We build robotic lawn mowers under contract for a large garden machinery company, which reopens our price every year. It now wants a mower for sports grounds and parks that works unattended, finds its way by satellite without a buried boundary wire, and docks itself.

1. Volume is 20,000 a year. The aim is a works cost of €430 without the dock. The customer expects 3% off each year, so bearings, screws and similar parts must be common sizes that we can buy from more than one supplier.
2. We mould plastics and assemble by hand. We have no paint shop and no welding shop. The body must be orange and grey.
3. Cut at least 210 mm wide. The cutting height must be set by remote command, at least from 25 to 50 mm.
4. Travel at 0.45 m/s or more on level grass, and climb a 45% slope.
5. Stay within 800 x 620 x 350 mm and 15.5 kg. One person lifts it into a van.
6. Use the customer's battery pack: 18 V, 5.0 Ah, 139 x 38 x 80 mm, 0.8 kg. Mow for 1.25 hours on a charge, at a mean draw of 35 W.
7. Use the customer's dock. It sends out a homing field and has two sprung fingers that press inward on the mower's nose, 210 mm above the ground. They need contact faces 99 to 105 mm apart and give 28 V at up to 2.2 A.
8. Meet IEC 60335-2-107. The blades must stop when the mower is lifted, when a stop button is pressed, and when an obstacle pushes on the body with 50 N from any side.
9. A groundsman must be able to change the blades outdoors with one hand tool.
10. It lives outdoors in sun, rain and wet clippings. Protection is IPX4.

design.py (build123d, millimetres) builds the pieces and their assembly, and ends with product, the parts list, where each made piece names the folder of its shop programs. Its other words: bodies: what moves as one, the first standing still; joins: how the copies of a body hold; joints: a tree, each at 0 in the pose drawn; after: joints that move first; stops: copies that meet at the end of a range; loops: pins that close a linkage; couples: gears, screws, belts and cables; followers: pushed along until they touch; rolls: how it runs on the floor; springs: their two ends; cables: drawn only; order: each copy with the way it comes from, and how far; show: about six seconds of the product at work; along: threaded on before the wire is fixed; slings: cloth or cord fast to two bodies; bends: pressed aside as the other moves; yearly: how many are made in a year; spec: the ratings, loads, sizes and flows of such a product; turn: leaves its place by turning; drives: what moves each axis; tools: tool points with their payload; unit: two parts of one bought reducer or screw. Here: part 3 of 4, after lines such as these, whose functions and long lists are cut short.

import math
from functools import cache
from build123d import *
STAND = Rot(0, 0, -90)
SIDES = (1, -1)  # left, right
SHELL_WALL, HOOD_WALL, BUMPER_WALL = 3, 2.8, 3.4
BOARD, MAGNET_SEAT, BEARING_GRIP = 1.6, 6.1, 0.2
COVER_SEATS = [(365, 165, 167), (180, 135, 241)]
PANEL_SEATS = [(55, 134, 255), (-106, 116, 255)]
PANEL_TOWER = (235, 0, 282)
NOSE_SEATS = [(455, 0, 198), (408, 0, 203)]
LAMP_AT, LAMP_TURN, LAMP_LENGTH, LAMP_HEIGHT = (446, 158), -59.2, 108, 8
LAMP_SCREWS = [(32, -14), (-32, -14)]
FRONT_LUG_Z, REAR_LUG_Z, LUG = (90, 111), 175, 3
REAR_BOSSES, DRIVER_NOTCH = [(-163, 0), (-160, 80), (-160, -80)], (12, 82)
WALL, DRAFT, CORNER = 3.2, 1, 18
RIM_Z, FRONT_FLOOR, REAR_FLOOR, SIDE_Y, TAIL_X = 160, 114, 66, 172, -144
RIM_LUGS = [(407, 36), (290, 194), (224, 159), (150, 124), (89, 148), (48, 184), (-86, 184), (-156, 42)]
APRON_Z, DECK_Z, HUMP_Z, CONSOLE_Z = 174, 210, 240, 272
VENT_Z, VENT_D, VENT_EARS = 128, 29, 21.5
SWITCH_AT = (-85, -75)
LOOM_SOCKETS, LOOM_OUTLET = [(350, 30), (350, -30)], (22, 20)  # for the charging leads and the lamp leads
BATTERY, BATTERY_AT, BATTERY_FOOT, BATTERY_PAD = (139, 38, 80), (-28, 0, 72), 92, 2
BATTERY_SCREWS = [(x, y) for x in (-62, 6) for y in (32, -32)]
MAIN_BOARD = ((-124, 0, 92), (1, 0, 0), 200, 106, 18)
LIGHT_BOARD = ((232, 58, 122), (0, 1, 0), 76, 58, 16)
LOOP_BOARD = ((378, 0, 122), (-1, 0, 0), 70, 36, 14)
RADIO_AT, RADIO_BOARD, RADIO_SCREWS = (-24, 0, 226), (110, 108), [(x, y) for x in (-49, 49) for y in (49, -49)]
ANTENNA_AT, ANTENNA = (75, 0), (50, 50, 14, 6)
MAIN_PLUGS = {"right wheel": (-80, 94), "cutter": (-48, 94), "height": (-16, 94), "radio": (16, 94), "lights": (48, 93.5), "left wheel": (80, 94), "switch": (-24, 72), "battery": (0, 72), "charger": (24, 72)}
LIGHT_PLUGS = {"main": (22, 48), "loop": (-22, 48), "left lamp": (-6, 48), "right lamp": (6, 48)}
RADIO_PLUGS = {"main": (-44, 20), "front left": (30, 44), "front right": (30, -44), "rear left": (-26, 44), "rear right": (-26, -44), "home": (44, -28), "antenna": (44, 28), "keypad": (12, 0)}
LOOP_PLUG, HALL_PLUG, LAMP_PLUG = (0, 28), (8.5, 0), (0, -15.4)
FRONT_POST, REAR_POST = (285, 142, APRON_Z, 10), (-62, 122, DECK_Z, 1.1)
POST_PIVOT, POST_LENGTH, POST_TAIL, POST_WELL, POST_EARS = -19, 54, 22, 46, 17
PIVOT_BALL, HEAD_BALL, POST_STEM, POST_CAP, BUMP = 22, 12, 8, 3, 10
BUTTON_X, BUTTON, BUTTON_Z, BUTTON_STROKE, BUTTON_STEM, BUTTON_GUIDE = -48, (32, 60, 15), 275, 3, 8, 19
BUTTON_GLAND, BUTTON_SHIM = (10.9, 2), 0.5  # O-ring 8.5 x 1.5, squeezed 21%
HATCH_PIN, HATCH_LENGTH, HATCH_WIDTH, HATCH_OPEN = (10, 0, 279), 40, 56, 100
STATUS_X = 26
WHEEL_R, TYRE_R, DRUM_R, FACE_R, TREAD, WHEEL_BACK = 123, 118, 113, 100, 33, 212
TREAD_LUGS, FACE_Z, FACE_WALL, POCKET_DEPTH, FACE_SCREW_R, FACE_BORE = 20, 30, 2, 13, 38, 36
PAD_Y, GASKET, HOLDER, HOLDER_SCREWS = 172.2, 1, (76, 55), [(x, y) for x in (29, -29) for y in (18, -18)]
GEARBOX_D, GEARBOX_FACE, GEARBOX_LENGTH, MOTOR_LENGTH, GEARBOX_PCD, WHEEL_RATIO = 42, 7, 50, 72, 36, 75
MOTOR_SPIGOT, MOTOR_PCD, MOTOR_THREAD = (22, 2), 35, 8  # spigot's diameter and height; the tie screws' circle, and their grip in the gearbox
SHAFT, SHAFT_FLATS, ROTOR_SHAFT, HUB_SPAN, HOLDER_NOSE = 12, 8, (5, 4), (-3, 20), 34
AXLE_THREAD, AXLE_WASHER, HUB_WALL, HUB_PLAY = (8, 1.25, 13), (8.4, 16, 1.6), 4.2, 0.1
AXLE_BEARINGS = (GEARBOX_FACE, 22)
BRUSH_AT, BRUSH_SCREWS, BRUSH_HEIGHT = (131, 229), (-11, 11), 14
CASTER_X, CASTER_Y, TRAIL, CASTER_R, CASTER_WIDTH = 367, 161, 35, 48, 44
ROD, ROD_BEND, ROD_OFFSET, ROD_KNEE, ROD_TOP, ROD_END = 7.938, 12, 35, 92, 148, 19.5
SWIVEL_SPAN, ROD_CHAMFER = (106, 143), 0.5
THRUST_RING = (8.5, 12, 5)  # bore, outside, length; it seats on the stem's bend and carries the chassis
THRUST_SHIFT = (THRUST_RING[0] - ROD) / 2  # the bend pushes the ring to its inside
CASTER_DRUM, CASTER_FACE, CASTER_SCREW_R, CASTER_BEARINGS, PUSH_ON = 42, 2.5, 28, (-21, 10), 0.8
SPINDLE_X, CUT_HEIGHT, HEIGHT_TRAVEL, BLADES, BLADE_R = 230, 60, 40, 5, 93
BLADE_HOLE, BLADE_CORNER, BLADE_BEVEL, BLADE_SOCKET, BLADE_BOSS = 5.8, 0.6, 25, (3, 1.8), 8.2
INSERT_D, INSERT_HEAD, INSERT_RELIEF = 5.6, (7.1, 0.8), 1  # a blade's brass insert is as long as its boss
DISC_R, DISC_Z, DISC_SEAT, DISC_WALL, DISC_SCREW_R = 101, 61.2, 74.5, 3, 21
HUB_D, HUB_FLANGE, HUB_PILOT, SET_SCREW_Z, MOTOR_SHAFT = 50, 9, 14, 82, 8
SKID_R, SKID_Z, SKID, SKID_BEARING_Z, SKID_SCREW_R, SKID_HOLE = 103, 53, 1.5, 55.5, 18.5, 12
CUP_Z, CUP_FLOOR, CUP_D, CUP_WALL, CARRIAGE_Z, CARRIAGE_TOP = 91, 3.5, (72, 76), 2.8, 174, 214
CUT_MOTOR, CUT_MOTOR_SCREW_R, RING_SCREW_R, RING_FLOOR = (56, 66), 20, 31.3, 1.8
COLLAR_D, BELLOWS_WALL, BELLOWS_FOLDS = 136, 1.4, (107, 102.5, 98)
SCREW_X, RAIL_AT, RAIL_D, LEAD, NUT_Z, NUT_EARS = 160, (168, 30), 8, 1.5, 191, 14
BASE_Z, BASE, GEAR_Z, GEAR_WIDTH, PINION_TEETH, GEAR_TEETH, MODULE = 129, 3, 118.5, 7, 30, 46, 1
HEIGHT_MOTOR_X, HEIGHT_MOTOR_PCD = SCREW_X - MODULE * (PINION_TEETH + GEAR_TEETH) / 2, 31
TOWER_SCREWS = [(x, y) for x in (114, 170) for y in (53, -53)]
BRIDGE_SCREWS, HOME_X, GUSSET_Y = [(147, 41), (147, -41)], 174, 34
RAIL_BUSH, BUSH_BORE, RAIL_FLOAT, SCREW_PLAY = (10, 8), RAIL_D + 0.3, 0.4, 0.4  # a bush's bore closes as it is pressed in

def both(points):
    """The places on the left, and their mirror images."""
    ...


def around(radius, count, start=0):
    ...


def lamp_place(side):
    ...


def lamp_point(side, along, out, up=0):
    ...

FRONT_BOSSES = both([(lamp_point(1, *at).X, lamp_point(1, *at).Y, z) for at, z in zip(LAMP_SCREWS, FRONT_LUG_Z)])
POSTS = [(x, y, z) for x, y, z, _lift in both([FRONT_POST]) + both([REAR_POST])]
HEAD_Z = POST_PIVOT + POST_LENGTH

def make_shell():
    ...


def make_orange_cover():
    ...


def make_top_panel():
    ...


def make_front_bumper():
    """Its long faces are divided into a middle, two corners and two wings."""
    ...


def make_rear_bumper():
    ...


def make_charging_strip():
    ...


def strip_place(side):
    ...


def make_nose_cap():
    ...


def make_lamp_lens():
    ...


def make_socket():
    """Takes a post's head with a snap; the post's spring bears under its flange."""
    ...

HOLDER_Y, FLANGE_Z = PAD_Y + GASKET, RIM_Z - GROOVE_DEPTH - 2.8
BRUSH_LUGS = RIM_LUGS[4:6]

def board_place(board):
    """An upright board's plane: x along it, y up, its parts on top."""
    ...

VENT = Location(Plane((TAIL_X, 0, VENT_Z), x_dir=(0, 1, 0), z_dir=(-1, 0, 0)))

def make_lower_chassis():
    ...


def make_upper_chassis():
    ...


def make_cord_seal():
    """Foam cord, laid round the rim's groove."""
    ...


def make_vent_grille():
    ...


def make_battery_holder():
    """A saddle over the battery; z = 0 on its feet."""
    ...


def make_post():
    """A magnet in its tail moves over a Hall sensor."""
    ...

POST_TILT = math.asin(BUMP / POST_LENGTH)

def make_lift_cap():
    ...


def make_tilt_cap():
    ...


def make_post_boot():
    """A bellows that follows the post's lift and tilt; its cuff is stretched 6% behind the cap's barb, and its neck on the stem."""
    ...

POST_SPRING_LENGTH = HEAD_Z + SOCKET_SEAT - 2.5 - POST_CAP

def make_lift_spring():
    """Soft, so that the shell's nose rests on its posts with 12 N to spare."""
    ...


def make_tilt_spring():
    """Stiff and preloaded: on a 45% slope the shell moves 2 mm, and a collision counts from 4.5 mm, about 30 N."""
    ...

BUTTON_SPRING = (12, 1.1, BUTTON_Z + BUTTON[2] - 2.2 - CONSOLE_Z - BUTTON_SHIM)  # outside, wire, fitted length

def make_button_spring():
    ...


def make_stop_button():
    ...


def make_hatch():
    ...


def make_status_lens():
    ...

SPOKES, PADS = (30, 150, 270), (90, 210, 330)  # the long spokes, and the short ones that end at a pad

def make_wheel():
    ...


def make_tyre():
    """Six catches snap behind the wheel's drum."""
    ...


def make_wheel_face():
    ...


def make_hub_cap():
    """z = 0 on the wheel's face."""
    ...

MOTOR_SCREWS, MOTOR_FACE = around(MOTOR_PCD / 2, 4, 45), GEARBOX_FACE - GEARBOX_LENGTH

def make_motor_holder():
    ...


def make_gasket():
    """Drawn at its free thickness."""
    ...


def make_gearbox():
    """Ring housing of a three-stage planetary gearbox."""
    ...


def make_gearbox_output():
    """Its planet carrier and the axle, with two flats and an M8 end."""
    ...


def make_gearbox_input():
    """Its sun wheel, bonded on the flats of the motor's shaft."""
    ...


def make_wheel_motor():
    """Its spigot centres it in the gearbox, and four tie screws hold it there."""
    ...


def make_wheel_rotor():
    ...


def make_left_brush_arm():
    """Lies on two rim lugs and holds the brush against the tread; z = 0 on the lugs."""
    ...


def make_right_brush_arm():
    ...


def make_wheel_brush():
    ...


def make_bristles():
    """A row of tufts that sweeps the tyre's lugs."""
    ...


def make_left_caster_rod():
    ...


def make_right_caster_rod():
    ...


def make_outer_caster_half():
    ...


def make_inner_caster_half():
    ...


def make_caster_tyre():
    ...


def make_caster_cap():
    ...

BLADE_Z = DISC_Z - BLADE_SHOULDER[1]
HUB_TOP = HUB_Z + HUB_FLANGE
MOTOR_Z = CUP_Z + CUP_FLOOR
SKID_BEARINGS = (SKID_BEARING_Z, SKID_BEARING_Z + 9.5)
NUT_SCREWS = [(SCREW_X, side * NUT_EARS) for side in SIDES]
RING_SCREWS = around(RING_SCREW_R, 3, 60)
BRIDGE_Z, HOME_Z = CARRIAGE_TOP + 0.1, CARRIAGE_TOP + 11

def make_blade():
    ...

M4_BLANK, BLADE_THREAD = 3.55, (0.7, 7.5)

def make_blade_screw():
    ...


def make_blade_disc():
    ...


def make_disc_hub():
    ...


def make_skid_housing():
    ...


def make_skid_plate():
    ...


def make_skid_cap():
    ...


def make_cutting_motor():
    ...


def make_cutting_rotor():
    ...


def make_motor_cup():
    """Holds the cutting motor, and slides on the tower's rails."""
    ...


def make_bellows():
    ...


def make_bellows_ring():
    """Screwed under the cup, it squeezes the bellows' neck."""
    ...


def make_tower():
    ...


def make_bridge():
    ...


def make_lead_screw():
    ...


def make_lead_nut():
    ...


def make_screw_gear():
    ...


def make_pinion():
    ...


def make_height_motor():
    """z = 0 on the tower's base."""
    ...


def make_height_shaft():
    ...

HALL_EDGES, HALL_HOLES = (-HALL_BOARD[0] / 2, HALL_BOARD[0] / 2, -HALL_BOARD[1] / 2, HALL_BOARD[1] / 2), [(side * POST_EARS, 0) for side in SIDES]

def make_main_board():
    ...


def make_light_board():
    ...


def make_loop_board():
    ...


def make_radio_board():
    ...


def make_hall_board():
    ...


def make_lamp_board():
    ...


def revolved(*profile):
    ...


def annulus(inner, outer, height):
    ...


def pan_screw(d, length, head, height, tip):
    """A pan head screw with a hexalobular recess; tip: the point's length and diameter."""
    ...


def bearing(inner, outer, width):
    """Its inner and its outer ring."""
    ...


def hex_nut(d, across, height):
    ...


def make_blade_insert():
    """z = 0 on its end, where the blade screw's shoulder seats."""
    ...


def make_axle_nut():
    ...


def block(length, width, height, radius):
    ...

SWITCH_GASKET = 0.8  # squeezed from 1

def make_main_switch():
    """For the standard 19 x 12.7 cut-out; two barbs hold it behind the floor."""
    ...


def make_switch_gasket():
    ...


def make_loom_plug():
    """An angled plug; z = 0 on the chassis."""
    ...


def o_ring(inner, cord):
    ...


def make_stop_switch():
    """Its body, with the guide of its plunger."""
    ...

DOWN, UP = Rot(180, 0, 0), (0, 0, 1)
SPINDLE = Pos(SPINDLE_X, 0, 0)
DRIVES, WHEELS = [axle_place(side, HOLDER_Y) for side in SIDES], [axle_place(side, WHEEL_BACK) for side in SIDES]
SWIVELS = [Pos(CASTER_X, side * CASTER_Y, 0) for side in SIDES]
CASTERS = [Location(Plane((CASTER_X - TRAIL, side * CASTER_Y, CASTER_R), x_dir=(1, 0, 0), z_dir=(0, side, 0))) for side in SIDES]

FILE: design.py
THRUST_SEATS = [swivel * Pos(0, -side * THRUST_SHIFT, SWIVEL_SPAN[0] - THRUST_RING[2]) for side, swivel in zip(SIDES, SWIVELS)]
PADS_AT = [Pos(at) for at in POSTS]
HALLS = [pad * Pos(0, 0, -POST_WELL - BOARD) for pad in PADS_AT] + [Location((HOME_X, 0, HOME_Z + BOARD), (180, 0, 90))]
BLADE_PLACES = [SPINDLE * Rot(0, 0, 360 * k / BLADES) * Pos(BLADE_R, 0, 0) for k in range(BLADES)]
HEIGHT_MOTOR = Pos(HEIGHT_MOTOR_X, 0, BASE_Z + BASE)
BUTTON_FOOT = CONSOLE_Z - BUTTON_GUIDE


def each(places, points=((0, 0),), z=0, turn=Location()):
    """A copy's place at each point of each place, in the standing mower."""
    places = [places] if isinstance(places, Location) else places
    return [STAND * place * Pos(at[0], at[1], z + (at[2] if len(at) > 2 else 0)) * turn for place in places for at in points]


def stacked(places, heights):
    return each(places, [(0, 0, z) for z in heights])


if __name__ == "__main__":
    HERE = Location()
    screw, long_screw, small_screw = pan_screw(4.2, 16, 8, 3.5, (3.4, 0.8)), pan_screw(4.2, 19, 8, 3.5, (3.4, 0.8)), pan_screw(2.9, 9.5, 5.5, 2.4, (2.3, 0.6))
    m4_screw, m3_screw = pan_screw(4, 10, 8, 3.1, (0.5, 3.1)), pan_screw(3, 8, 5.6, 2.4, (0.4, 2.3))
    ring_608, ring_6000, ring_6901 = bearing(ROD + 0.01, 22, 7), bearing(10, 26, 8), bearing(12, 24, 6)
    magnet, push_on, wide_washer = revolved((0, 0), (3, 0), (3, 3), (0, 3)), annulus(ROD - 0.04, 12.4, PUSH_ON), annulus(4.3, 12, 1)
    swivel_bearings = (SWIVEL_SPAN[0], SWIVEL_SPAN[1] - 7)
    arm_lugs = both(BRUSH_LUGS)
    assembly = Compound(children=[
        STAND * make_lower_chassis(),  # Lower chassis-1
        STAND * make_upper_chassis(),  # Upper chassis-1
        STAND * make_cord_seal(),  # Cord seal-1
        *[at * screw for at in each(HERE, [(x, y, 3 * ((x, y) in arm_lugs)) for x, y in both(RIM_LUGS)], RIM_Z + 3)],  # Rim screw
        STAND * VENT * Pos(0, 0, 0.5) * revolved((0, 0), (VENT_D / 2, 0), (VENT_D / 2, 1.4), (0, 1.4)),  # Vent filter-1
        STAND * VENT * make_vent_grille(),  # Vent grille-1
        *[at * small_screw for at in each(VENT, [(side * VENT_EARS, 0) for side in SIDES], 8)],  # Vent screw
        STAND * Pos(*SWITCH_AT, REAR_FLOOR - SWITCH_GASKET) * DOWN * make_main_switch(),  # Main switch-1
        STAND * Pos(*SWITCH_AT, REAR_FLOOR - SWITCH_GASKET) * DOWN * make_switch_gasket(),  # Switch gasket-1
        *[at * revolved((0, -12), (6, -12), (6, 0), (6.6, 0), (6.6, 1.15), (8.7, 1.15), (8.7, 0), (10, 0), (10, 3), (6, 3), (6, 12), (0, 12)) for at in each(HERE, LOOM_SOCKETS, APRON_Z)],  # Loom socket
        *[at * o_ring(13.5, 1.5) for at in each(HERE, LOOM_SOCKETS, APRON_Z + 0.58)],  # Socket seal
        *[at * hex_nut(12, 18, 6) for at in each(HERE, LOOM_SOCKETS, APRON_Z - WALL - 6)],  # Socket nut
        *[at * make_loom_plug() for at in each(HERE, LOOM_SOCKETS, APRON_Z)],  # Loom plug
        STAND * Pos(BATTERY_AT) * block(*BATTERY, 6),  # Battery-1
        STAND * Pos(BATTERY_AT) * Pos(0, 0, BATTERY[2]) * block(76, 24, 1.5 * BATTERY_PAD, 2),  # Battery pad-1
        STAND * Pos(*BATTERY_AT[:2], BATTERY_FOOT) * make_battery_holder(),  # Battery holder-1
        *[at * screw for at in each(HERE, BATTERY_SCREWS, BATTERY_FOOT + 3)],  # Battery screw
        STAND * board_place(MAIN_BOARD) * make_main_board(),  # Main board-1
        STAND * board_place(LIGHT_BOARD) * make_light_board(),  # Light board-1
        STAND * board_place(LOOP_BOARD) * make_loop_board(),  # Loop board-1
        STAND * Pos(RADIO_AT) * make_radio_board(),  # Radio board-1
        *[at * small_screw for at in each(Pos(RADIO_AT), RADIO_SCREWS, 0, DOWN)],  # Radio screw
        STAND * Pos(*ANTENNA_AT, HUMP_Z - WALL - ANTENNA[2]) * block(*ANTENNA),  # Antenna-1
        *[at * make_hall_board() for at in each(HALLS)],  # Hall board
        *[at * small_screw for at in each(HALLS, HALL_HOLES, 0, DOWN)],  # Sensor screw

        *[at * make_motor_holder() for at in each(DRIVES)],  # Motor holder
        *[at * make_gasket() for at in each(DRIVES)],  # Holder gasket
        *[at * screw for at in each(DRIVES, [(x, y, (y + WHEEL_R - RIM_Z - 0.5) * math.tan(math.radians(DRAFT))) for x, y in HOLDER_SCREWS], SIDE_Y - WALL - HOLDER_Y - 0.03, DOWN)],  # Holder screw
        *[at * make_wheel_motor() for at in each(DRIVES)],  # Wheel motor
        *[at * make_wheel_rotor() for at in each(DRIVES)],  # Wheel rotor
        *[at * pan_screw(3, MOTOR_LENGTH + MOTOR_THREAD, 5.6, 2.4, (0.4, 2.3)) for at in each(DRIVES, MOTOR_SCREWS, MOTOR_FACE - MOTOR_LENGTH, DOWN)],  # Motor screw
        *[at * make_gearbox() for at in each(DRIVES)],  # Gearbox
        *[at * make_gearbox_input() for at in each(DRIVES)],  # Sun wheel
        *[at * make_gearbox_output() for at in each(DRIVES)],  # Axle
        *[at * m3_screw for at in each(DRIVES, around(GEARBOX_PCD / 2, 4, 45), GEARBOX_FACE + 3)],  # Gearbox screw

        *[at * ring_6901[0] for at in stacked(DRIVES, AXLE_BEARINGS)],  # Axle bearing inner
        *[at * ring_6901[1] for at in stacked(DRIVES, AXLE_BEARINGS)],  # Axle bearing outer
        *[at * revolved((12.7, 0), (12.7, 5), (7.5, 5), (5.7, 3), (5.7, 2), (8.6, 3.4), (11, 3.4), (11, 0)) for at in stacked(DRIVES, [AXLE_BEARINGS[1] + 6])],  # Shaft seal
        *[at * make_wheel() for at in each(WHEELS)],  # Wheel
        *[at * make_tyre() for at in each(WHEELS)],  # Tyre
        *[at * make_wheel_face() for at in each(WHEELS)],  # Wheel face
        *[at * small_screw for at in each(WHEELS, around(FACE_SCREW_R, 3, SPOKES[0]), FACE_Z)],  # Face screw
        *[at * annulus(*AXLE_WASHER) for at in stacked(WHEELS, [HUB_SPAN[1]])],  # Axle washer
        *[at * make_axle_nut() for at in stacked(WHEELS, [HUB_SPAN[1] + AXLE_WASHER[2]])],  # Axle nut
        *[at * make_hub_cap() for at in stacked(WHEELS, [FACE_Z])],  # Hub cap
        STAND * Pos(0, 0, RIM_Z + 3) * make_left_brush_arm(),  # Left brush arm-1
        STAND * Pos(0, 0, RIM_Z + 3) * make_right_brush_arm(),  # Right brush arm-1
        *[at * make_wheel_brush() for at in each(HERE, both([BRUSH_AT]), RIM_Z + 3)],  # Wheel brush
        *[at * make_bristles() for at in each(HERE, both([BRUSH_AT]), RIM_Z + 3)],  # Bristles
        *[at * small_screw for at in each([Pos(at) for at in both([BRUSH_AT])], [(0, y) for y in BRUSH_SCREWS], RIM_Z + 6)],  # Brush screw

        STAND * SWIVELS[0] * make_left_caster_rod(),  # Left caster rod-1
        STAND * SWIVELS[1] * make_right_caster_rod(),  # Right caster rod-1
        *[at * ring_608[0] for at in stacked(SWIVELS, swivel_bearings)],  # Swivel bearing inner
        *[at * ring_608[1] for at in stacked(SWIVELS, swivel_bearings)],  # Swivel bearing outer
        *[at * annulus(8.2, 11, swivel_bearings[1] - swivel_bearings[0] - 7) for at in stacked(SWIVELS, [swivel_bearings[0] + 7])],  # Swivel spacer
        *[at * annulus(*THRUST_RING) for at in each(THRUST_SEATS)],  # Thrust ring
        *[at * push_on for at in stacked(SWIVELS, [SWIVEL_SPAN[1]])],  # Stem washer
        *[at * make_outer_caster_half() for at in each(CASTERS)],  # Outer caster half
        *[at * make_inner_caster_half() for at in each(CASTERS)],  # Inner caster half
        *[at * make_caster_tyre() for at in each(CASTERS)],  # Caster tyre
        *[at * make_caster_cap() for at in each(CASTERS)],  # Caster cap
        *[at * screw for at in each(CASTERS, around(CASTER_SCREW_R, 3), -6, DOWN)],  # Caster screw
        *[at * ring_608[0] for at in stacked(CASTERS, CASTER_BEARINGS)],  # Caster bearing inner
        *[at * ring_608[1] for at in stacked(CASTERS, CASTER_BEARINGS)],  # Caster bearing outer
        *[at * push_on for at in stacked(CASTERS, (CASTER_BEARINGS[0] - PUSH_ON, CASTER_BEARINGS[1] + 7))],  # Caster washer

        STAND * make_tower(),  # Tower-1
        *[at * screw for at in each(HERE, TOWER_SCREWS, BASE_Z + BASE)],  # Tower screw
        *[at * revolved((0, 0), (3.2, 0), (4, 0.8), (4, 99.2), (3.2, 100), (0, 100)) for at in each(HERE, both([RAIL_AT]), BASE_Z - 7)],  # Rail
        *[at * annulus(BUSH_BORE, *RAIL_BUSH) for at in stacked([Pos(at) for at in both([RAIL_AT])], (CARRIAGE_Z, CARRIAGE_TOP - RAIL_BUSH[1]))],  # Rail bush
        STAND * make_bridge(),  # Bridge-1
        *[at * screw for at in each(HERE, BRIDGE_SCREWS, BRIDGE_Z + 3)],  # Bridge screw
        STAND * HEIGHT_MOTOR * make_height_motor(),  # Height motor-1
        STAND * HEIGHT_MOTOR * make_height_shaft(),  # Height shaft-1
        *[at * m3_screw for at in each(HEIGHT_MOTOR, around(HEIGHT_MOTOR_PCD / 2, 2, 90), -BASE, DOWN)],  # Height motor screw
        STAND * Pos(HEIGHT_MOTOR_X, 0, GEAR_Z) * make_pinion(),  # Pinion-1
        STAND * Location((SCREW_X, 0, GEAR_Z), (0, 0, 180 / GEAR_TEETH)) * make_screw_gear(),  # Screw gear-1
        STAND * Pos(SCREW_X, 0, 0) * make_lead_screw(),  # Lead screw-1
        STAND * Pos(SCREW_X, 0, NUT_Z) * make_lead_nut(),  # Lead nut-1
        *[at * small_screw for at in each(HERE, NUT_SCREWS, NUT_Z + 3)],  # Nut screw
        STAND * Pos(HOME_X, 0, CARRIAGE_TOP - 4) * magnet,  # Home magnet-1
        STAND * SPINDLE * make_motor_cup(),  # Motor cup-1
        STAND * SPINDLE * Pos(0, 0, MOTOR_Z) * make_cutting_motor(),  # Cutting motor-1
        STAND * SPINDLE * Pos(0, 0, MOTOR_Z) * make_cutting_rotor(),  # Cutting rotor-1
        *[at * m4_screw for at in each(SPINDLE, around(CUT_MOTOR_SCREW_R, 3), CUP_Z, DOWN)],  # Cutting motor screw
        STAND * SPINDLE * make_bellows(),  # Bellows-1
        STAND * SPINDLE * Pos(0, 0, FRONT_FLOOR - 5) * annulus(COLLAR_D + 2 * BELLOWS_WALL - 0.4, COLLAR_D + 5, 3.6),  # Collar tie-1
        STAND * SPINDLE * make_bellows_ring(),  # Bellows ring-1
        *[at * small_screw for at in each(SPINDLE, RING_SCREWS, CUP_Z - RING_FLOOR, DOWN)],  # Ring screw
        STAND * SPINDLE * Pos(0, 0, HUB_TOP) * revolved((3.75, 0), (4.9, 0), (6, 2.6), (4.8, 3.1), (6.1, 4.3), (5.8, 4.7), (3.75, 3.9)),  # Spindle seal-1
        STAND * SPINDLE * make_disc_hub(),  # Disc hub-1
        STAND * SPINDLE * Location(Plane((MOTOR_SHAFT / 2 + 19.5, 0, SET_SCREW_Z), z_dir=(1, 0, 0))) * revolved((0, -20), (1.9, -20), (2.5, -19.4), (2.5, 0), (1.3, 0), (1.3, -3), (0, -3)),  # Set screw-1
        STAND * SPINDLE * make_blade_disc(),  # Blade disc-1
        *[at * m4_screw for at in each(SPINDLE, around(DISC_SCREW_R, 3, 60), DISC_SEAT, DOWN)],  # Disc screw
        *[at * make_blade_insert() for at in stacked(BLADE_PLACES, [DISC_Z])],  # Blade insert
        *[at * make_blade() for at in stacked(BLADE_PLACES, [BLADE_Z + 0.05])],  # Blade
        *[at * make_blade_screw() for at in stacked(BLADE_PLACES, [DISC_Z])],  # Blade screw
        *[at * ring_6000[0] for at in stacked(SPINDLE, SKID_BEARINGS)],  # Skid bearing inner
        *[at * ring_6000[1] for at in stacked(SPINDLE, SKID_BEARINGS)],  # Skid bearing outer
        STAND * SPINDLE * Pos(0, 0, SKID_BEARING_Z + 8) * annulus(10.2, 14, 1.5),  # Skid shim-1
        STAND * SPINDLE * Pos(0, 0, SKID_BEARING_Z - 1) * wide_washer,  # Spindle washer-1
        STAND * SPINDLE * Pos(0, 0, SKID_BEARING_Z - 1) * DOWN * m4_screw,  # Spindle screw-1
        STAND * SPINDLE * make_skid_housing(),  # Skid housing-1
        STAND * SPINDLE * Pos(0, 0, SKID_Z) * make_skid_plate(),  # Skid plate-1
        STAND * SPINDLE * make_skid_cap(),  # Skid cap-1
        *[at * small_screw for at in each(SPINDLE, around(SKID_SCREW_R, 3), SKID_Z - 2.2, DOWN)],  # Skid screw

        *[at * make_post() for at in stacked(PADS_AT, [POST_PIVOT])],  # Post
        *[at * magnet for at in stacked(PADS_AT, [POST_PIVOT - POST_TAIL])],  # Post magnet
        *[at * make_lift_cap() for at in each(PADS_AT[:2])],  # Lift cap
        *[at * make_tilt_cap() for at in each(PADS_AT[2:])],  # Tilt cap
        *[at * small_screw for at in each(PADS_AT, HALL_HOLES, POST_CAP)],  # Cap screw
        *[at * make_post_boot() for at in each(PADS_AT)],  # Post boot
        *[at * make_lift_spring() for at in stacked(PADS_AT[:2], [POST_CAP])],  # Lift spring
        *[at * make_tilt_spring() for at in stacked(PADS_AT[2:], [POST_CAP])],  # Tilt spring
        *[at * make_socket() for at in stacked(PADS_AT, [HEAD_Z])],  # Socket

        STAND * Pos(BUTTON_X, 0, BUTTON_Z) * make_stop_button(),  # Stop button-1
        STAND * Pos(BUTTON_X, 0, CONSOLE_Z - BUTTON_GLAND[1] / 2) * o_ring(8.5, 1.5),  # Button seal-1
        STAND * Pos(BUTTON_X, 0, CONSOLE_Z) * annulus(9, 15, BUTTON_SHIM),  # Button shim-1
        STAND * Pos(BUTTON_X, 0, CONSOLE_Z + BUTTON_SHIM) * make_button_spring(),  # Button spring-1
        STAND * Pos(BUTTON_X, 0, BUTTON_FOOT - 1) * wide_washer,  # Button washer-1
        STAND * Pos(BUTTON_X, 0, BUTTON_FOOT - 1) * DOWN * screw,  # Button screw-1
        STAND * Pos(BUTTON_X, 0, RADIO_AT[2] + BOARD) * make_stop_switch(),  # Stop switch-1
        STAND * Pos(BUTTON_X, 0, BUTTON_FOOT - 4.5) * revolved((0, -16.5), (2, -16.5), (2, 0), (0, 0)),  # Switch plunger-1
        STAND * Pos(-13, 0, CONSOLE_Z) * block(26, 40, 1.2, 2),  # Keypad-1
        STAND * Pos(HATCH_PIN) * make_hatch(),  # Hatch-1
        STAND * Location(HATCH_PIN, (90, 0, 0)) * Pos(0, 0, -HATCH_WIDTH / 2) * revolved((0, -1), (2.5, -1), (2.5, 0), (1.5, 0), (1.5, 59.5), (1, 60), (0, 60)),  # Hatch pin-1
        STAND * Location(HATCH_PIN, (90, 0, 0)) * Pos(0, 0, HATCH_WIDTH / 2) * annulus(2.96, 8, PUSH_ON),  # Hatch washer-1
        STAND * Pos(STATUS_X, 0, CONSOLE_Z) * make_status_lens(),  # Status lens-1

        STAND * make_shell(),  # Shell-1
        STAND * make_orange_cover(),  # Orange cover-1
        STAND * make_top_panel(),  # Top panel-1
        *[at * screw for at in each(HERE, both(COVER_SEATS) + both(PANEL_SEATS) + [PANEL_TOWER] + NOSE_SEATS, -SHELL_WALL, DOWN)],  # Cover screw
        STAND * make_nose_cap(),  # Nose cap-1
        *[STAND * strip_place(side) * make_charging_strip() for side in SIDES],  # Charging strip
        STAND * make_front_bumper(),  # Front bumper-1
        STAND * make_rear_bumper(),  # Rear bumper-1
        *[at * screw for at in each(HERE, FRONT_BOSSES + [(x, y, REAR_LUG_Z) for x, y in REAR_BOSSES], -LUG, DOWN)],  # Bumper screw
        *[STAND * lamp_place(side) * make_lamp_board() for side in SIDES],  # Lamp board
        *[STAND * lamp_place(side) * make_lamp_lens() for side in SIDES],  # Lamp lens
        *[at * long_screw for at in each([lamp_place(side) for side in SIDES], LAMP_SCREWS, LAMP_HEIGHT)],  # Lamp screw
    ])


# ---------------------------------------------------------------- the product
def at(x, y, z):
    """A point or direction of the standing mower."""
    return [round(y, 3), round(-x, 3), round(z, 3)]


def of(name, *numbers):
    return [f"{name}-{k}" for k in numbers]


def up_to(name, last, first=1):
    return of(name, *range(first, last + 1))


def share(name, side, count):
    """The copies on one side (1 left, 2 right) of a piece that has count on each."""
    return up_to(name, side * count, (side - 1) * count + 1)


def rings(name, *numbers):
    return of(f"{name} bearing inner", *numbers) + of(f"{name} bearing outer", *numbers)


def made(folder, material, finish, **more):
    return {"folder": folder, "material": material, "finish": finish, **more}


def bought(name, material, finish, grams, **more):
    return {"bought": name, "material": material, "finish": finish, "grams": grams, **more}


def tapped(d, pitch, points, z0, z1):
    return [{"male": False, "d": d, "pitch": pitch, "from": [x, y, z0], "to": [x, y, z1]} for x, y in points]


def male(d, pitch, z0, z1):
    return {"male": True, "d": d, "pitch": pitch, "from": [0, 0, z0], "to": [0, 0, z1]}


def put(copies, way=None, travel=40, **more):
    return {"put": [copies] if isinstance(copies, str) else copies, **({"from": at(*way), "travel": travel} if way else {}), **more}


def hinge(name, on, moves, point, axis, **more):
    return {"name": name, "type": "hinge", "on": on, "moves": moves, "at": at(*point), "axis": at(*axis), **more}


def cable(d, colour, *points, cores=1):
    """Cores side by side through these points of the chassis; a body's name puts the points after it on that body."""
    body, run = "chassis", []
    for point in points:
        body, run = (point, run) if isinstance(point, str) else (body, run + [(body, Vector(point))])
    ways = [((p - a).normalized() if a != p else Vector()) + ((b - p).normalized() if b != p else Vector()) for (_a, a), (_p, p), (_b, b) in zip(run[:1] + run, run, run[1:] + run[-1:])]
    across = [Vector(1, 2, 0.5)]
    for way in ways:
        across.append(way.cross(across[-1]).cross(way).normalized())
    return [{"d": d, "finish": f"{colour} plastic", "through": [[body, at(*(p + side * d * (k - (cores - 1) / 2))), at(*way.normalized())] for (body, p), way, side in zip(run, ways, across[1:])]} for k in range(cores)]


def plug(place, spot, out=14):
    """From the free end of a plug to its socket on a board."""
    return [(place * Pos(*spot, BOARD + z)).position for z in (out, 0.5)]


def to_main(name):
    return plug(board_place(MAIN_BOARD), MAIN_PLUGS[name])


def to_light(name):
    return plug(board_place(LIGHT_BOARD), LIGHT_PLUGS[name], 8)


def to_radio(name):
    """Its sockets are on the underside."""
    return [(Pos(RADIO_AT) * Pos(*RADIO_PLUGS[name], z)).position for z in (-14, -0.5)]


def from_hall(k):
    return [(HALLS[k] * Pos(*HALL_PLUG, z)).position for z in (-0.5, -4)]


GREY, DARK, BLACK = "#58595b plastic", "#333436 plastic", "#1e1f21 plastic"
X, Y, BACK, BELOW = (1, 0, 0), (0, 1, 0), (-1, 0, 0), (0, 0, -1)
NAMES = {1: "left", 2: "right"}
WHEEL_MOTOR = "brushless motor 42 mm, 18 V 25 W, 2900 rpm, with Hall sensors"
WHEEL_GEARBOX = f"planetary gearbox 42 mm, {WHEEL_RATIO}:1, 12 mm shaft"
CUTTING_MOTOR = "brushless motor 56 mm, 18 V 40 W, 2300 rpm, with Hall sensors"
HEIGHT_GEARMOTOR = "geared DC motor 37 mm, 18 V 3 W, 120 rpm"
STOP_SWITCH = "plunger switch, two normally closed contacts, 30 V 1 A"
WHEEL_BRUSH = "nylon strip brush 34 x 10"
TILT = math.degrees(POST_TILT)
POST_SPRINGS = up_to("Lift spring", 2) + up_to("Tilt spring", 2)
AXLE_END = WHEEL_BACK - HOLDER_Y + HUB_SPAN[1]
LIFT = math.degrees(FRONT_POST[3] / (FRONT_POST[0] - REAR_POST[0]))
BACK_OF_MOTOR = HOLDER_Y + GEARBOX_FACE - GEARBOX_LENGTH - MOTOR_LENGTH


def side_bodies(k):
    name = NAMES[k]
    return {
        f"{name} wheel": [*(f"{piece}-{k}" for piece in ("Wheel", "Tyre", "Wheel face", "Hub cap", "Axle", "Axle washer", "Axle nut")), *share("Face screw", k, 3), *share("Axle bearing inner", k, 2)],
        f"{name} rotor": of("Wheel rotor", k) + of("Sun wheel", k),
        f"{name} swivel": [f"{name.title()} caster rod-1", f"Swivel spacer-{k}", f"Thrust ring-{k}", f"Stem washer-{k}", *(copy for piece in ("Swivel bearing inner", "Caster bearing inner", "Caster washer") for copy in share(piece, k, 2))],
        f"{name} caster": [*(f"{piece}-{k}" for piece in ("Outer caster half", "Inner caster half", "Caster tyre", "Caster cap")), *share("Caster screw", k, 3), *share("Caster bearing outer", k, 2)],
    }


def side_joins(k):
    rod, pair = f"{NAMES[k].title()} caster rod-1", (2 * k - 1, 2 * k)
    return [
        [f"Tyre-{k}", f"Wheel-{k}", "snap"], [f"Sun wheel-{k}", f"Wheel rotor-{k}", "glue"], [f"Hub cap-{k}", f"Wheel face-{k}", "snap"], [f"Shaft seal-{k}", f"Motor holder-{k}", "press"],
        [f"Caster cap-{k}", f"Outer caster half-{k}", "press"], [f"Caster tyre-{k}", f"Outer caster half-{k}", "press"],
        [f"Caster bearing outer-{pair[0]}", f"Inner caster half-{k}", "press"], [f"Caster bearing outer-{pair[1]}", f"Outer caster half-{k}", "press"],
        [f"Stem washer-{k}", rod, "press"], [f"Charging strip-{k}", "Nose cap-1", "overmould"],
        *([copy, holder, "press"] for piece, holder in (("Axle bearing outer", f"Motor holder-{k}"), ("Axle bearing inner", f"Axle-{k}"), ("Swivel bearing outer", "Lower chassis-1"), ("Caster washer", rod)) for copy in of(piece, *pair)),
    ]


def side_joints(k):
    name, side = NAMES[k], SIDES[k - 1]
    return [
        hinge(f"{name} wheel", "chassis", f"{name} wheel", (0, side * WHEEL_BACK, WHEEL_R), Y),
        hinge(f"{name} rotor", "chassis", f"{name} rotor", (0, side * (BACK_OF_MOTOR + 30), WHEEL_R), Y),
        hinge(f"{name} swivel", "chassis", f"{name} swivel", (CASTER_X, side * CASTER_Y, SWIVEL_SPAN[0]), UP),
        hinge(f"{name} caster", f"{name} swivel", f"{name} caster", (CASTER_X - TRAIL, side * CASTER_Y, CASTER_R), Y),
    ]


def side_groups(k):
    name, out, inward, (first, second) = NAMES[k], (0, SIDES[k - 1], 0), (0, -SIDES[k - 1], 0), (2 * k - 1, 2 * k)
    return [
        {"group": f"{name} caster wheel", "steps": [
            put(f"Outer caster half-{k}"), put(f"Caster tyre-{k}", inward), put(f"Inner caster half-{k}", inward), put(share("Caster screw", k, 3), inward),
            put(rings("Caster", first), inward), put(rings("Caster", second), out)]},
        {"group": f"{name} caster", "steps": [
            put(f"{name.title()} caster rod-1"), put(f"Caster washer-{first}", out, 50), put(f"Thrust ring-{k}", path=[at(0, SIDES[k - 1] * THRUST_SHIFT, 50)])]},
        put(rings("Swivel", first), BELOW), put(f"Swivel spacer-{k}", UP), put(rings("Swivel", second), UP), put(f"@{name} caster", BELOW, 60), put(f"Stem washer-{k}", UP),
        put(f"@{name} caster wheel", out, 50), put(f"Caster washer-{second}", out), put(f"Caster cap-{k}", out),  # the wheel comes once an anvil has backed the stem for its washer
        # A pin through the sun wheel backs the axle while it takes its first bearing; a sleeve backs the second bearing before the seal goes in. The motor comes last
        {"group": f"{name} gearbox", "steps": [put(of("Gearbox", k) + of("Sun wheel", k) + of("Axle", k)), put(rings("Axle", first), out, 80)]},
        {"group": f"{name} drive", "steps": [
            put(f"Motor holder-{k}"), put(rings("Axle", second), out), put(f"@{name} gearbox", inward, 80), put(share("Gearbox screw", k, 4), out),
            put(f"Shaft seal-{k}", out, 50), put(of("Wheel motor", k) + of("Wheel rotor", k), inward), put(share("Motor screw", k, 4), inward, 90),
            put(f"Holder gasket-{k}", inward, 130)]},
        put(f"@{name} drive", out, 130), put(share("Holder screw", k, 4), inward, 20),
    ]


def wheel_steps(k):
    name, out = NAMES[k], (0, SIDES[k - 1], 0)
    return [
        {"group": f"{name} wheel", "steps": [put(f"Wheel-{k}"), put(f"Wheel face-{k}", out), put(share("Face screw", k, 3), out), put(f"Tyre-{k}", out)]},
        put(f"@{name} wheel", out, 50), put(f"Axle washer-{k}", out), put(f"Axle nut-{k}", out), put(f"Hub cap-{k}", out),
    ]


def side_cables(k):
    name, s = NAMES[k], SIDES[k - 1]
    (gx, gy), (reach, height) = LOOM_SOCKETS[0], LOOM_OUTLET
    strip_pad = (strip_place(s) * Pos(18, 47.6, 0)).position
    return [
        *cable(5, "black", (0, s * BACK_OF_MOTOR, WHEEL_R + 10), (-6, s * 44, WHEEL_R + 18), (-40, s * 50, 162), (-80, s * 72, 182), *to_main(f"{name} wheel")),
        *cable(2, "#7f9fd8", "shell", strip_pad, (436, s * 39, 208), (432, s * 30, 190), (412, s * 22, 172), (396, 18 + s * 8, 186), "chassis", (gx + reach + 10, gy + s * 1.3, APRON_Z + height), (gx + reach, gy + s * 1.3, APRON_Z + height)),
        *cable(2, "#7f9fd8", (gx, gy + s * 1.3, APRON_Z - 12), (gx - 3, gy + 4 + s * 1.3, 152), (330, 62 + s * 1.3, 152), (262, 86 + s * 1.3, 152), (130, 82 + s * 1.3, 152), (40, 58 + s * 1.3, 176), (-60, 34 + s * 1.3, 172), *to_main("charger")),
        *cable(1.2, "black", "shell", lamp_point(s, *LAMP_PLUG, BOARD + 0.5), lamp_point(s, 0, -21, 3), lamp_point(s, 0, -26, -1), lamp_point(s, 0, -31, -10), (422, s * 100, 142), (424, s * 62, 172), (412, s * 20 - 8, 164), (396, s * 6 - 22, 186),
               "chassis", (gx + reach + 10, -gy + s * 1.3, APRON_Z + height), (gx + reach, -gy + s * 1.3, APRON_Z + height), cores=2),
        *cable(1.2, "black", (gx, -gy + s * 1.3, APRON_Z - 12), (gx - 3, -gy + 3 + s * 1.3, 152), (322, s * 1.3, 152), (290, 62 + s * 1.3, 160), (262, 70, 168), *to_light(f"{name} lamp"), cores=2),
        *cable(1, "light grey", *from_hall(k - 1), (280, s * 118, 124), (255, s * 100, 136), (200, s * 98, 158), (120, s * 74, 168), (50, s * 48, 198), *to_radio(f"front {name}"), cores=3),
        *cable(1, "light grey", *from_hall(k + 1), (-52, s * 100, 160), (-50, s * 64, 192), *to_radio(f"rear {name}"), cores=3),
    ]


product = {
    "name": "Robotic lawn mower",
    "yearly": 20000,
    "pieces": {
        "Shell": made("shell", "ASA", GREY),
        "Orange cover": made("orange_cover", "ASA", "#ff6a1a plastic"),
        "Top panel": made("top_panel", "ASA", "#626466 plastic"),
        "Nose cap": made("nose_cap", "ASA", GREY),
        "Charging strip": made("charging_strip", "phosphor bronze", "copper"),
        "Front bumper": made("front_bumper", "PP", DARK),
        "Rear bumper": made("rear_bumper", "PP", "#48494b plastic"),
        "Lamp lens": made("lamp_lens", "PC", "#ffc400 plastic"),
        "Socket": made("socket", "TPU", BLACK),
        "Lower chassis": made("lower_chassis", "PC-ABS", DARK),
        "Upper chassis": made("upper_chassis", "PC-ABS", BLACK),
        "Vent grille": made("vent_grille", "PP", BLACK),
        "Battery holder": made("battery_holder", "PP-GF30", DARK),
        "Post": made("post", "PA6-GF30", BLACK),
        "Lift cap": made("lift_cap", "PA6", BLACK),
        "Tilt cap": made("tilt_cap", "PA6", BLACK),
        "Post boot": made("post_boot", "rubber EPDM", "black rubber"),
        "Lift spring": made("lift_spring", "stainless steel 304", "stainless steel"),
        "Tilt spring": made("tilt_spring", "stainless steel 304", "stainless steel"),
        "Stop button": made("stop_button", "ASA", "#e8401c plastic"),
        "Button spring": made("button_spring", "stainless steel 304", "stainless steel"),
        "Hatch": made("hatch", "PC", "#3c444c plastic"),
        "Status lens": made("status_lens", "PC", "clear"),
        "Wheel": made("wheel", "PP-GF30", DARK),
        "Tyre": made("tyre", "TPU", "#3c3d3f plastic"),
        "Wheel face": made("wheel_face", "ASA", "#c4c5c6 plastic"),
        "Hub cap": made("hub_cap", "TPU", "#4a4b4d plastic"),
        "Motor holder": made("motor_holder", "PA6-GF30", BLACK),
        "Holder gasket": made("holder_gasket", "rubber EPDM", "black rubber"),
        "Left brush arm": made("left_brush_arm", "PA6-GF30", BLACK),
        "Right brush arm": made("right_brush_arm", "PA6-GF30", BLACK),
        "Left caster rod": made("left_caster_rod", "stainless steel 304", "stainless steel"),
        "Right caster rod": made("right_caster_rod", "stainless steel 304", "stainless steel"),
        "Outer caster half": made("outer_caster_half", "PA6", GREY),
        "Inner caster half": made("inner_caster_half", "PA6", GREY),
        "Caster tyre": made("caster_tyre", "TPU", BLACK),
        "Caster cap": made("caster_cap", "TPU", GREY),
        "Tower": made("tower", "PA6-GF30", BLACK),
        "Bridge": made("bridge", "PA6-GF30", BLACK),
        "Pinion": made("pinion", "PA6", "white plastic"),
        "Screw gear": made("screw_gear", "acetal (POM)", "white plastic"),
        "Lead screw": made("lead_screw", "stainless steel 303", "stainless steel", threads=[male(10, LEAD, BASE_Z + BASE, NUT_Z + 9)]),
        "Lead nut": made("lead_nut", "acetal (POM)", "white plastic", threads=tapped(10, LEAD, [(0, 0)], 3, -12)),
        "Motor cup": made("motor_cup", "PA6-GF30", BLACK),
        "Bellows": made("bellows", "rubber EPDM", "black rubber"),
        "Bellows ring": made("bellows_ring", "PA6", BLACK),
        "Disc hub": made("disc_hub", "aluminium 6061-T6", "aluminium"),
        "Blade disc": made("blade_disc", "PA6-GF30", BLACK),
        "Blade": made("blade", "spring steel", "steel"),
        "Blade screw": made("blade_screw", "bolt steel 23MnB4", "zinc steel", threads=[male(4, 0.7, *BLADE_THREAD)]),  # fitted with thread lock, which is not drawn
        "Skid housing": made("skid_housing", "PA6-GF30", BLACK),
        "Skid plate": made("skid_plate", "aluminium 5052-H32", "aluminium"),
        "Skid cap": made("skid_cap", "PA6", BLACK),
        **{f"{name} board": made(f"{name.lower()}_board", "FR4", "green") for name in ("Main", "Light", "Loop", "Radio", "Hall", "Lamp")},  # the lamp boards are lacquered against rain, which is not drawn

        "Wheel motor": bought(WHEEL_MOTOR, "steel", "zinc steel", 330),
        "Wheel rotor": bought(WHEEL_MOTOR, "steel", "steel", 100),
        "Gearbox": bought(WHEEL_GEARBOX, "steel", "blackened steel", 200,
                          threads=tapped(3, 0.5, around(GEARBOX_PCD / 2, 4, 45), GEARBOX_FACE, GEARBOX_FACE - 8) + tapped(3, 0.5, MOTOR_SCREWS, MOTOR_FACE, MOTOR_FACE + MOTOR_THREAD + 2)),
        "Sun wheel": bought(WHEEL_GEARBOX, "steel", "steel", 3),
        "Axle": bought(WHEEL_GEARBOX, "steel", "steel", 170, threads=[male(*AXLE_THREAD[:2], AXLE_END, AXLE_END + AXLE_THREAD[2])]),
        "Cutting motor": bought(CUTTING_MOTOR, "steel", "zinc steel", 520, threads=tapped(4, 0.7, around(CUT_MOTOR_SCREW_R, 3), 0, 8)),
        "Cutting rotor": bought(CUTTING_MOTOR, "steel", "steel", 210),
        "Height motor": bought(HEIGHT_GEARMOTOR, "steel", "zinc steel", 170, threads=tapped(3, 0.5, around(HEIGHT_MOTOR_PCD / 2, 2, 90), 0, 7)),
        "Height shaft": bought(HEIGHT_GEARMOTOR, "steel", "steel", 10),
        "Battery": bought("lithium-ion battery pack 18 V 5.0 Ah with protection circuit, fuse and thermistor", "plastic", "#1c7fe0 plastic", 800),
        "Antenna": bought("active GNSS patch antenna, self-adhesive", "plastic", "light grey plastic", 70),
        "Battery pad": bought("self-adhesive foam pad 76 x 24 x 3", "foam", "black rubber", 1),
        "Main switch": bought("snap-in rocker switch 21 x 15, IP65, 24 V 16 A", "plastic", "black plastic", 5),
        "Switch gasket": bought("panel gasket for a 21 x 15 rocker switch", "rubber EPDM", "black rubber", 0.1),
        "Stop switch": bought(STOP_SWITCH, "plastic", "black plastic", 4),
        "Switch plunger": bought(STOP_SWITCH, "plastic", "red plastic", 0.3),
        "Keypad": bought("membrane keypad, self-adhesive", "PET", "dark grey plastic", 2),
        "Cord seal": bought("foam rubber cord 5 mm", "foam", "grey rubber", 20),
        "Vent filter": bought("water-repellent foam vent disc 29 x 1.4", "foam", "white plastic", 0.5),
        "Loom socket": bought("M12 panel connector, 4 poles, 4 A, IP67", "brass", "nickel", 18, threads=[male(12, 1.5, 0, -12), male(12, 1, 3, 12)]),
        "Loom plug": bought("M12 angled cable connector, 4 poles, 4 A, IP67", "plastic", "black plastic", 12, threads=tapped(12, 1, [(0, 0)], 3, 12.5)),
        "Socket seal": {"bought": "ORING 13.5x1.5"},
        "Socket nut": {"bought": "ISO4035 M12x1.5"},
        "Button seal": {"bought": "ORING 8.5x1.5"},
        "Button shim": bought("shim ring DIN 988 9 x 15 x 0.5", "stainless steel", "stainless steel", 0.4),
        "Shaft seal": bought("rotary shaft seal 12 x 25 x 5", "rubber NBR", "black rubber", 3),
        "Spindle seal": bought("V-ring seal V-8S", "rubber NBR", "black rubber", 0.3),
        "Swivel spacer": bought("spacer sleeve 8.2 x 11 x 23", "aluminium", "aluminium", 2.6),
        "Thrust ring": bought("spacer ring {} x {} x {}".format(*THRUST_RING), "stainless steel", "stainless steel", 1.5),
        "Rail bush": bought(f"moulded nylon bush {BUSH_BORE} x 10 x 8", "PA6", "light grey plastic", 0.3),
        "Skid shim": bought("shim ring DIN 988 10 x 14 x 1.5", "steel", "steel", 0.8),
        "Wheel brush": bought(WHEEL_BRUSH, "PA6", "black plastic", 5),
        "Bristles": bought(WHEEL_BRUSH, "PA6", "black plastic", 0.4, flexible=True),
        "Collar tie": bought("cable tie 3.6 x 500", "PA6", "black plastic", 2),
        **{f"{name} washer": bought("push-on lock washer for a 5/16 inch shaft", "stainless steel", "stainless steel", 0.5) for name in ("Stem", "Caster")},
        **{f"{name} washer": bought("wide washer DIN 9021 M4", "steel", "zinc steel", 0.8) for name in ("Spindle", "Button")},
        **{f"{name} bearing {part}": bought(f"sealed ball bearing {size}-2RS", "steel", "steel", round(grams * fraction, 1))
           for name, size, grams in (("Axle", 6901, 11), ("Swivel", "608-5/16", 12), ("Caster", "608-5/16", 12), ("Skid", 6000, 19)) for part, fraction in (("inner", 0.3), ("outer", 0.7))},
        **{f"{name} screw": {"bought": "TAPPING 4.2x16"} for name in ("Rim", "Battery", "Holder", "Caster", "Tower", "Bridge", "Button", "Cover", "Bumper")},
        **{f"{name} screw": {"bought": "TAPPING 2.9x9.5"} for name in ("Vent", "Radio", "Sensor", "Face", "Brush", "Nut", "Ring", "Skid", "Cap")},
        **{f"{name} screw": bought("pan head screw M4 x 10 with locking patch", "stainless steel", "stainless steel", 1.8, threads=[male(4, 0.7, 0, -10)]) for name in ("Disc", "Spindle")},
        "Cutting motor screw": bought("sealing screw M4 x 10 with O-ring under its head and locking patch", "stainless steel", "stainless steel", 1.8, threads=[male(4, 0.7, 0, -10)]),
        "Gearbox screw": bought("sealing screw M3 x 8 with O-ring under its head and locking patch", "stainless steel", "stainless steel", 0.8, threads=[male(3, 0.5, 0, -8)]),
        "Motor screw": bought("pan head tie screw M3 x 80 with locking patch", "steel", "zinc steel", 3.9, threads=[male(3, 0.5, -MOTOR_LENGTH + MOTOR_THREAD, -MOTOR_LENGTH - MOTOR_THREAD)]),
        "Height motor screw": {"bought": "ISO7045 M3x8"},
        **{f"{name} magnet": {"bought": "MAGNET 6x3"} for name in ("Post", "Home")},
        "Lamp screw": {"bought": "TAPPING 4.2x19"},
        "Set screw": bought("set screw M5 x 20 with locking patch", "steel", "blackened steel", 2.3, threads=[male(5, 0.8, 0, -20)]),
        "Axle nut": {"bought": "ISO7040 M8"},
        "Axle washer": {"bought": "ISO7089 M8"},
        "Blade insert": bought("knurled heat-set insert with head, M4 x 8.2", "brass", "brass", 1, threads=tapped(4, 0.7, [(0, 0)], INSERT_RELIEF, BLADE_BOSS + INSERT_HEAD[1])),

        "Rail": {"bought": "ISO2338 8x100"},
        "Hatch pin": bought("clevis pin 3 x 60", "stainless steel", "stainless steel", 3.5),
        "Hatch washer": bought("push-on lock washer for a 3 mm shaft", "stainless steel", "stainless steel", 0.1),
    },
    "bodies": {
        "chassis": ["Lower chassis-1"],
        **side_bodies(1), **side_bodies(2),
        "cup": ["Motor cup-1", "Cutting motor-1", "Lead nut-1", "Home magnet-1", "Bellows ring-1", *up_to("Ring screw", 3), *up_to("Rail bush", 4), *up_to("Nut screw", 2), *up_to("Cutting motor screw", 3)],
        "height screw": ["Lead screw-1", "Screw gear-1"],
        "pinion": ["Pinion-1", "Height shaft-1"],
        "disc": ["Blade disc-1", "Disc hub-1", "Cutting rotor-1", "Spindle seal-1", "Set screw-1", "Skid shim-1", "Spindle washer-1", "Spindle screw-1", *up_to("Disc screw", 3), *up_to("Blade insert", BLADES), *up_to("Blade screw", BLADES), *up_to("Skid bearing inner", 2)],
        **{f"blade {k}": of("Blade", k) for k in range(1, BLADES + 1)},
        "skid plate": ["Skid plate-1", "Skid housing-1", "Skid cap-1", *up_to("Skid screw", 3), *up_to("Skid bearing outer", 2)],
        "shell": ["Shell-1", "Orange cover-1", "Top panel-1", "Nose cap-1", "Front bumper-1", "Rear bumper-1", *up_to("Cover screw", 11), *up_to("Bumper screw", 7), *up_to("Lamp screw", 4), *up_to("Socket", 4),
                  *(copy for piece in ("Charging strip", "Lamp board", "Lamp lens") for copy in up_to(piece, 2))],
        **{f"post {k}": of("Post", k) + of("Post magnet", k) for k in range(1, 5)},
        "stop button": ["Stop button-1", "Button washer-1", "Button screw-1"],
        "switch plunger": ["Switch plunger-1"],
        "hatch": ["Hatch-1", "Hatch pin-1", "Hatch washer-1"],
    },
    "joins": [
        *side_joins(1), *side_joins(2),
        ["Main switch-1", "Lower chassis-1", "snap"], ["Battery pad-1", "Battery-1", "glue"], ["Antenna-1", "Upper chassis-1", "glue"], ["Keypad-1", "Upper chassis-1", "glue"],
        ["Status lens-1", "Upper chassis-1", "glue"], ["Hatch washer-1", "Hatch pin-1", "press"], ["Stop switch-1", "Radio board-1", "solder"],
        *([f"Bristles-{k}", f"Wheel brush-{k}", "glue"] for k in NAMES),  # the tufts come set in the brush
        ["Pinion-1", "Height shaft-1", "press"], ["Screw gear-1", "Lead screw-1", "press"], ["Home magnet-1", "Motor cup-1", "glue"], ["Spindle seal-1", "Cutting rotor-1", "press"],
        ["Bellows-1", "Lower chassis-1", "press"], ["Collar tie-1", "Bellows-1", "clamp"],  # it is the tie that presses the bellows on its collar
        *([copy, "Motor cup-1", "press"] for copy in up_to("Rail bush", 4)),
        *([copy, "Blade disc-1", "press"] for copy in up_to("Blade insert", BLADES)),  # knurled, and set hot
        *([copy, "Skid housing-1", "press"] for copy in up_to("Skid bearing outer", 2)),
        *([copy, "Shell-1", "press"] for copy in up_to("Socket", 4)),
        *([f"Post magnet-{k}", f"Post-{k}", "glue"] for k in range(1, 5)),
        *([boot, cap, "press"] for boot, cap in zip(up_to("Post boot", 4), up_to("Lift cap", 2) + up_to("Tilt cap", 2))),
    ],
    "joints": [
        *side_joints(1), *side_joints(2),
        {"name": "height", "type": "slide", "on": "chassis", "moves": "cup", "at": at(SCREW_X, 0, NUT_Z), "axis": at(*UP), "range": [-HEIGHT_TRAVEL, 0]},
        hinge("height screw", "chassis", "height screw", (SCREW_X, 0, BASE_Z), UP),
        hinge("pinion", "chassis", "pinion", (HEIGHT_MOTOR_X, 0, BASE_Z), UP),
        hinge("disc", "cup", "disc", (SPINDLE_X, 0, MOTOR_Z), BELOW),
        *(hinge(f"blade {k}", "disc", f"blade {k}", (place * Pos(0, 0, BLADE_Z)).position, UP) for k, place in enumerate(BLADE_PLACES, 1)),
        hinge("skid plate", "disc", "skid plate", (SPINDLE_X, 0, SKID_BEARING_Z), UP),
        {"name": "shell", "type": "turn-slide", "on": "chassis", "moves": "shell", "at": at(REAR_POST[0], 0, REAR_POST[2] + HEAD_Z), "axis": at(*X), "about": at(0, -1, 0), "range": {"slide": [-BUMP, BUMP], "turn": [0, LIFT]}, "after": {"shell.slide": 0, "shell.turn": 0}},
        *({**hinge(f"post {k}", "shell", f"post {k}", (x, y, z + HEAD_Z), UP), "type": "ball", "range": [-TILT, TILT]} for k, (x, y, z) in enumerate(POSTS, 1)),
        {"name": "stop", "type": "slide", "on": "chassis", "moves": "stop button", "at": at(BUTTON_X, 0, CONSOLE_Z), "axis": at(*BELOW), "range": [0, BUTTON_STROKE]},
        {"name": "stop switch", "type": "slide", "on": "chassis", "moves": "switch plunger", "at": at(BUTTON_X, 0, BUTTON_FOOT), "axis": at(*BELOW), "range": [0, BUTTON_STROKE]},
        hinge("hatch", "chassis", "hatch", HATCH_PIN, Y, range=[0, HATCH_OPEN], holds_by="hand"),
    ],
    "loops": [{"between": ["chassis", f"post {k}"], "at": at(x, y, z + POST_PIVOT), "axis": at(*Y), "type": "slot", "along": at(*UP)} for k, (x, y, z) in enumerate(POSTS, 1)],
    "stops": [{"joint": "stop", "at": BUTTON_STROKE, "between": ["Stop button-1", "Upper chassis-1"]}, {"joint": "stop", "at": 0, "between": ["Button washer-1", "Upper chassis-1"]}],
    "couples": [
        *({"follows": f"{name} rotor", "drive": f"{name} wheel", "ratio": WHEEL_RATIO, "between": [f"Sun wheel-{k}", f"Axle-{k}"], "unit": True} for k, name in NAMES.items()),
        {"follows": "height screw", "drive": "height", "ratio": -360 / LEAD, "between": ["Lead screw-1", "Lead nut-1"]},
        {"follows": "pinion", "drive": "height screw", "ratio": -GEAR_TEETH / PINION_TEETH, "between": ["Pinion-1", "Screw gear-1"]},
    ],
    "followers": [{"joint": "stop switch", "between": ["Switch plunger-1", "Button screw-1"], "toward": -1}],
    "springs": [
        *({"copy": copy, "from": ["chassis", at(x, y, z + POST_CAP)], "to": ["shell", at(x, y, z + POST_CAP + POST_SPRING_LENGTH)]} for copy, (x, y, z) in zip(POST_SPRINGS, POSTS)),
        {"copy": "Button spring-1", "from": ["chassis", at(BUTTON_X, 0, CONSOLE_Z + BUTTON_SHIM)], "to": ["stop button", at(BUTTON_X, 0, CONSOLE_Z + BUTTON_SHIM + BUTTON_SPRING[2])]},
    ],
    "bends": [[f"Bristles-{k}", f"Tyre-{k}"] for k in NAMES],
    "slings": [["Bellows-1", "chassis", "cup"], *([f"Post boot-{k}", "chassis", f"post {k}"] for k in range(1, 5))],
    "rolls": {"along": at(*X), "wheels": [[f"{name} {kind}", f"{tyre}-{k}"] for kind, tyre in (("wheel", "Tyre"), ("caster", "Caster tyre")) for k, name in NAMES.items()]},
    "drives": [
        *({"joint": f"{name} wheel", "by": [f"Wheel motor-{k}", f"Wheel rotor-{k}"], "rated": 4.2, "peak": 8.4, "speed": 232} for k, name in NAMES.items()),
        {"joint": "disc", "by": ["Cutting motor-1", "Cutting rotor-1"], "rated": 0.15, "peak": 0.38, "speed": 13800},
        {"joint": "height", "by": ["Height motor-1", "Height shaft-1"], "rated": 150, "peak": 300, "speed": 2},
    ],
    "tools": [{"on": "Blade disc-1", "at": at(SPINDLE_X, 0, CUT_HEIGHT), "payload_kg": 0}],
    # Rails: 18 V from the battery (5 Ah, 13 A peak) through a 10 A slow fuse and the main switch; 28 V 2.2 A from the charging strips, through an M12 connector,
    # to the main board's charger, which gives the battery 2.2 A up to 20.8 V; 12 V 0.1 A, 5 V 1 A and 3.3 V 0.5 A from the main board's converters.
    # Wheel motors (1.7 A, 3.4 A peak) and cutting motor (2.5 A, 6.3 A peak), with their Hall sensors: a three-phase driver each on the main board, by the black and the yellow looms.
    # Height motor (0.35 A): an H-bridge on the main board, by the red lead. Lamps: the light board, by the black leads and the other M12 connector; it also passes on the loop board's signal.
    # Lift, collision and home sensors, keypad and antenna: the radio board, by the grey leads; the ribbon joins it to the main board.
    # The stop switch, on the radio board, opens the enable line through the ribbon: gates then cut all four drives and brake the wheels and the disc.
    "cables": [
        *side_cables(1), *side_cables(2),
        *cable(4, "red", (BATTERY_AT[0] - BATTERY[0] / 2, 0, 128), (-105, 0, 140), *to_main("battery")),
        *cable(4, "red", (*SWITCH_AT, REAR_FLOOR + 17), (-88, -66, 118), (-98, -36, 156), *to_main("switch")),
        *cable(5, "yellow", "cup", (SPINDLE_X + 8, -17, MOTOR_Z + CUT_MOTOR[1]), (SPINDLE_X + 10, -22, 188), (SPINDLE_X + 12, -44, 197), "chassis", (235, -66, 172), (195, -84, 148), (130, -80, 152), (40, -64, 172), (-60, -56, 182), *to_main("cutter")),
        *cable(1.6, "red", (HEIGHT_MOTOR_X - 9, 0, BASE_Z + BASE + 60), (102, -4, 202), (60, -14, 188), (-60, -16, 184), *to_main("height"), cores=2),
        *cable(1, "light grey", *from_hall(4), (150, 6, 231), (125, -20, 222), (90, -34, 210), (44, -30, 206), *to_radio("home"), cores=3),
        *cable(2, "black", (ANTENNA_AT[0] - 12, 12, HUMP_Z - WALL - ANTENNA[2]), (54, 18, 210), (34, 26, 206), *to_radio("antenna")),
        *cable(1, "light grey", (-12, 0, CONSOLE_Z), (-12, 0, 250), (-12, 0, RADIO_AT[2] + BOARD + 0.5)),
        *cable(1, "light grey", *reversed(to_radio("main")), (-84, 18, 194), *to_main("radio"), cores=6),
        *cable(1.3, "light grey", *reversed(to_light("main")), (180, 74, 166), (130, 74, 160), (40, 52, 184), (-60, 48, 186), *to_main("lights"), cores=6),
        *cable(1, "light grey", *reversed(plug(board_place(LOOP_BOARD), LOOP_PLUG, 8)), (345, 14, 142), (315, 76, 146), (278, 80, 160), *to_light("loop"), cores=4),
    ],
    "order": [
        put("Lower chassis-1"), put("Switch gasket-1", BELOW), put("Main switch-1", BELOW), put("Vent filter-1", BACK), put("Vent grille-1", BACK), put(up_to("Vent screw", 2), BACK),
        *side_groups(1), *side_groups(2),
        {"group": "tower", "steps": [
            put("Tower-1"), put(["Height motor-1", "Height shaft-1"], UP, 100), put(up_to("Height motor screw", 2), BELOW), put("Pinion-1", BELOW),
            put("Lead screw-1", UP, 100), put("Screw gear-1", BELOW), put(up_to("Rail", 2), UP, 100)]},
        put("@tower", UP, 60), put(up_to("Tower screw", 4), UP, 100),
        {"group": "cup", "steps": [
            put("Motor cup-1"), put(of("Rail bush", 1, 3), BELOW), put(of("Rail bush", 2, 4), UP), put(["Cutting motor-1", "Cutting rotor-1"], UP, 140), put(up_to("Cutting motor screw", 3), BELOW),
            put("Lead nut-1", UP), put(up_to("Nut screw", 2), UP), put("Home magnet-1", UP)]},
        put("@cup", UP, 150), put("Bridge-1", UP), put(up_to("Bridge screw", 2), UP), put("Hall board-5", UP), put(of("Sensor screw", 9, 10), UP),
        put(["Main board-1", "Light board-1", "Loop board-1"], UP, 110), put("Battery-1", UP, 100), put("Battery pad-1", UP), put("Battery holder-1", UP, 80), put(up_to("Battery screw", 4), UP, 80),
        put("Bellows-1", BELOW), put("Collar tie-1", in_place="tied"), put("Bellows ring-1", BELOW), put(up_to("Ring screw", 3), BELOW),
        {"group": "radio", "steps": [put("Radio board-1"), put(["Stop switch-1", "Switch plunger-1"], UP)]},
        *({"group": f"post {k}", "steps": [put(f"Post-{k}"), put(f"Post magnet-{k}", BELOW)]} for k in range(1, 5)),
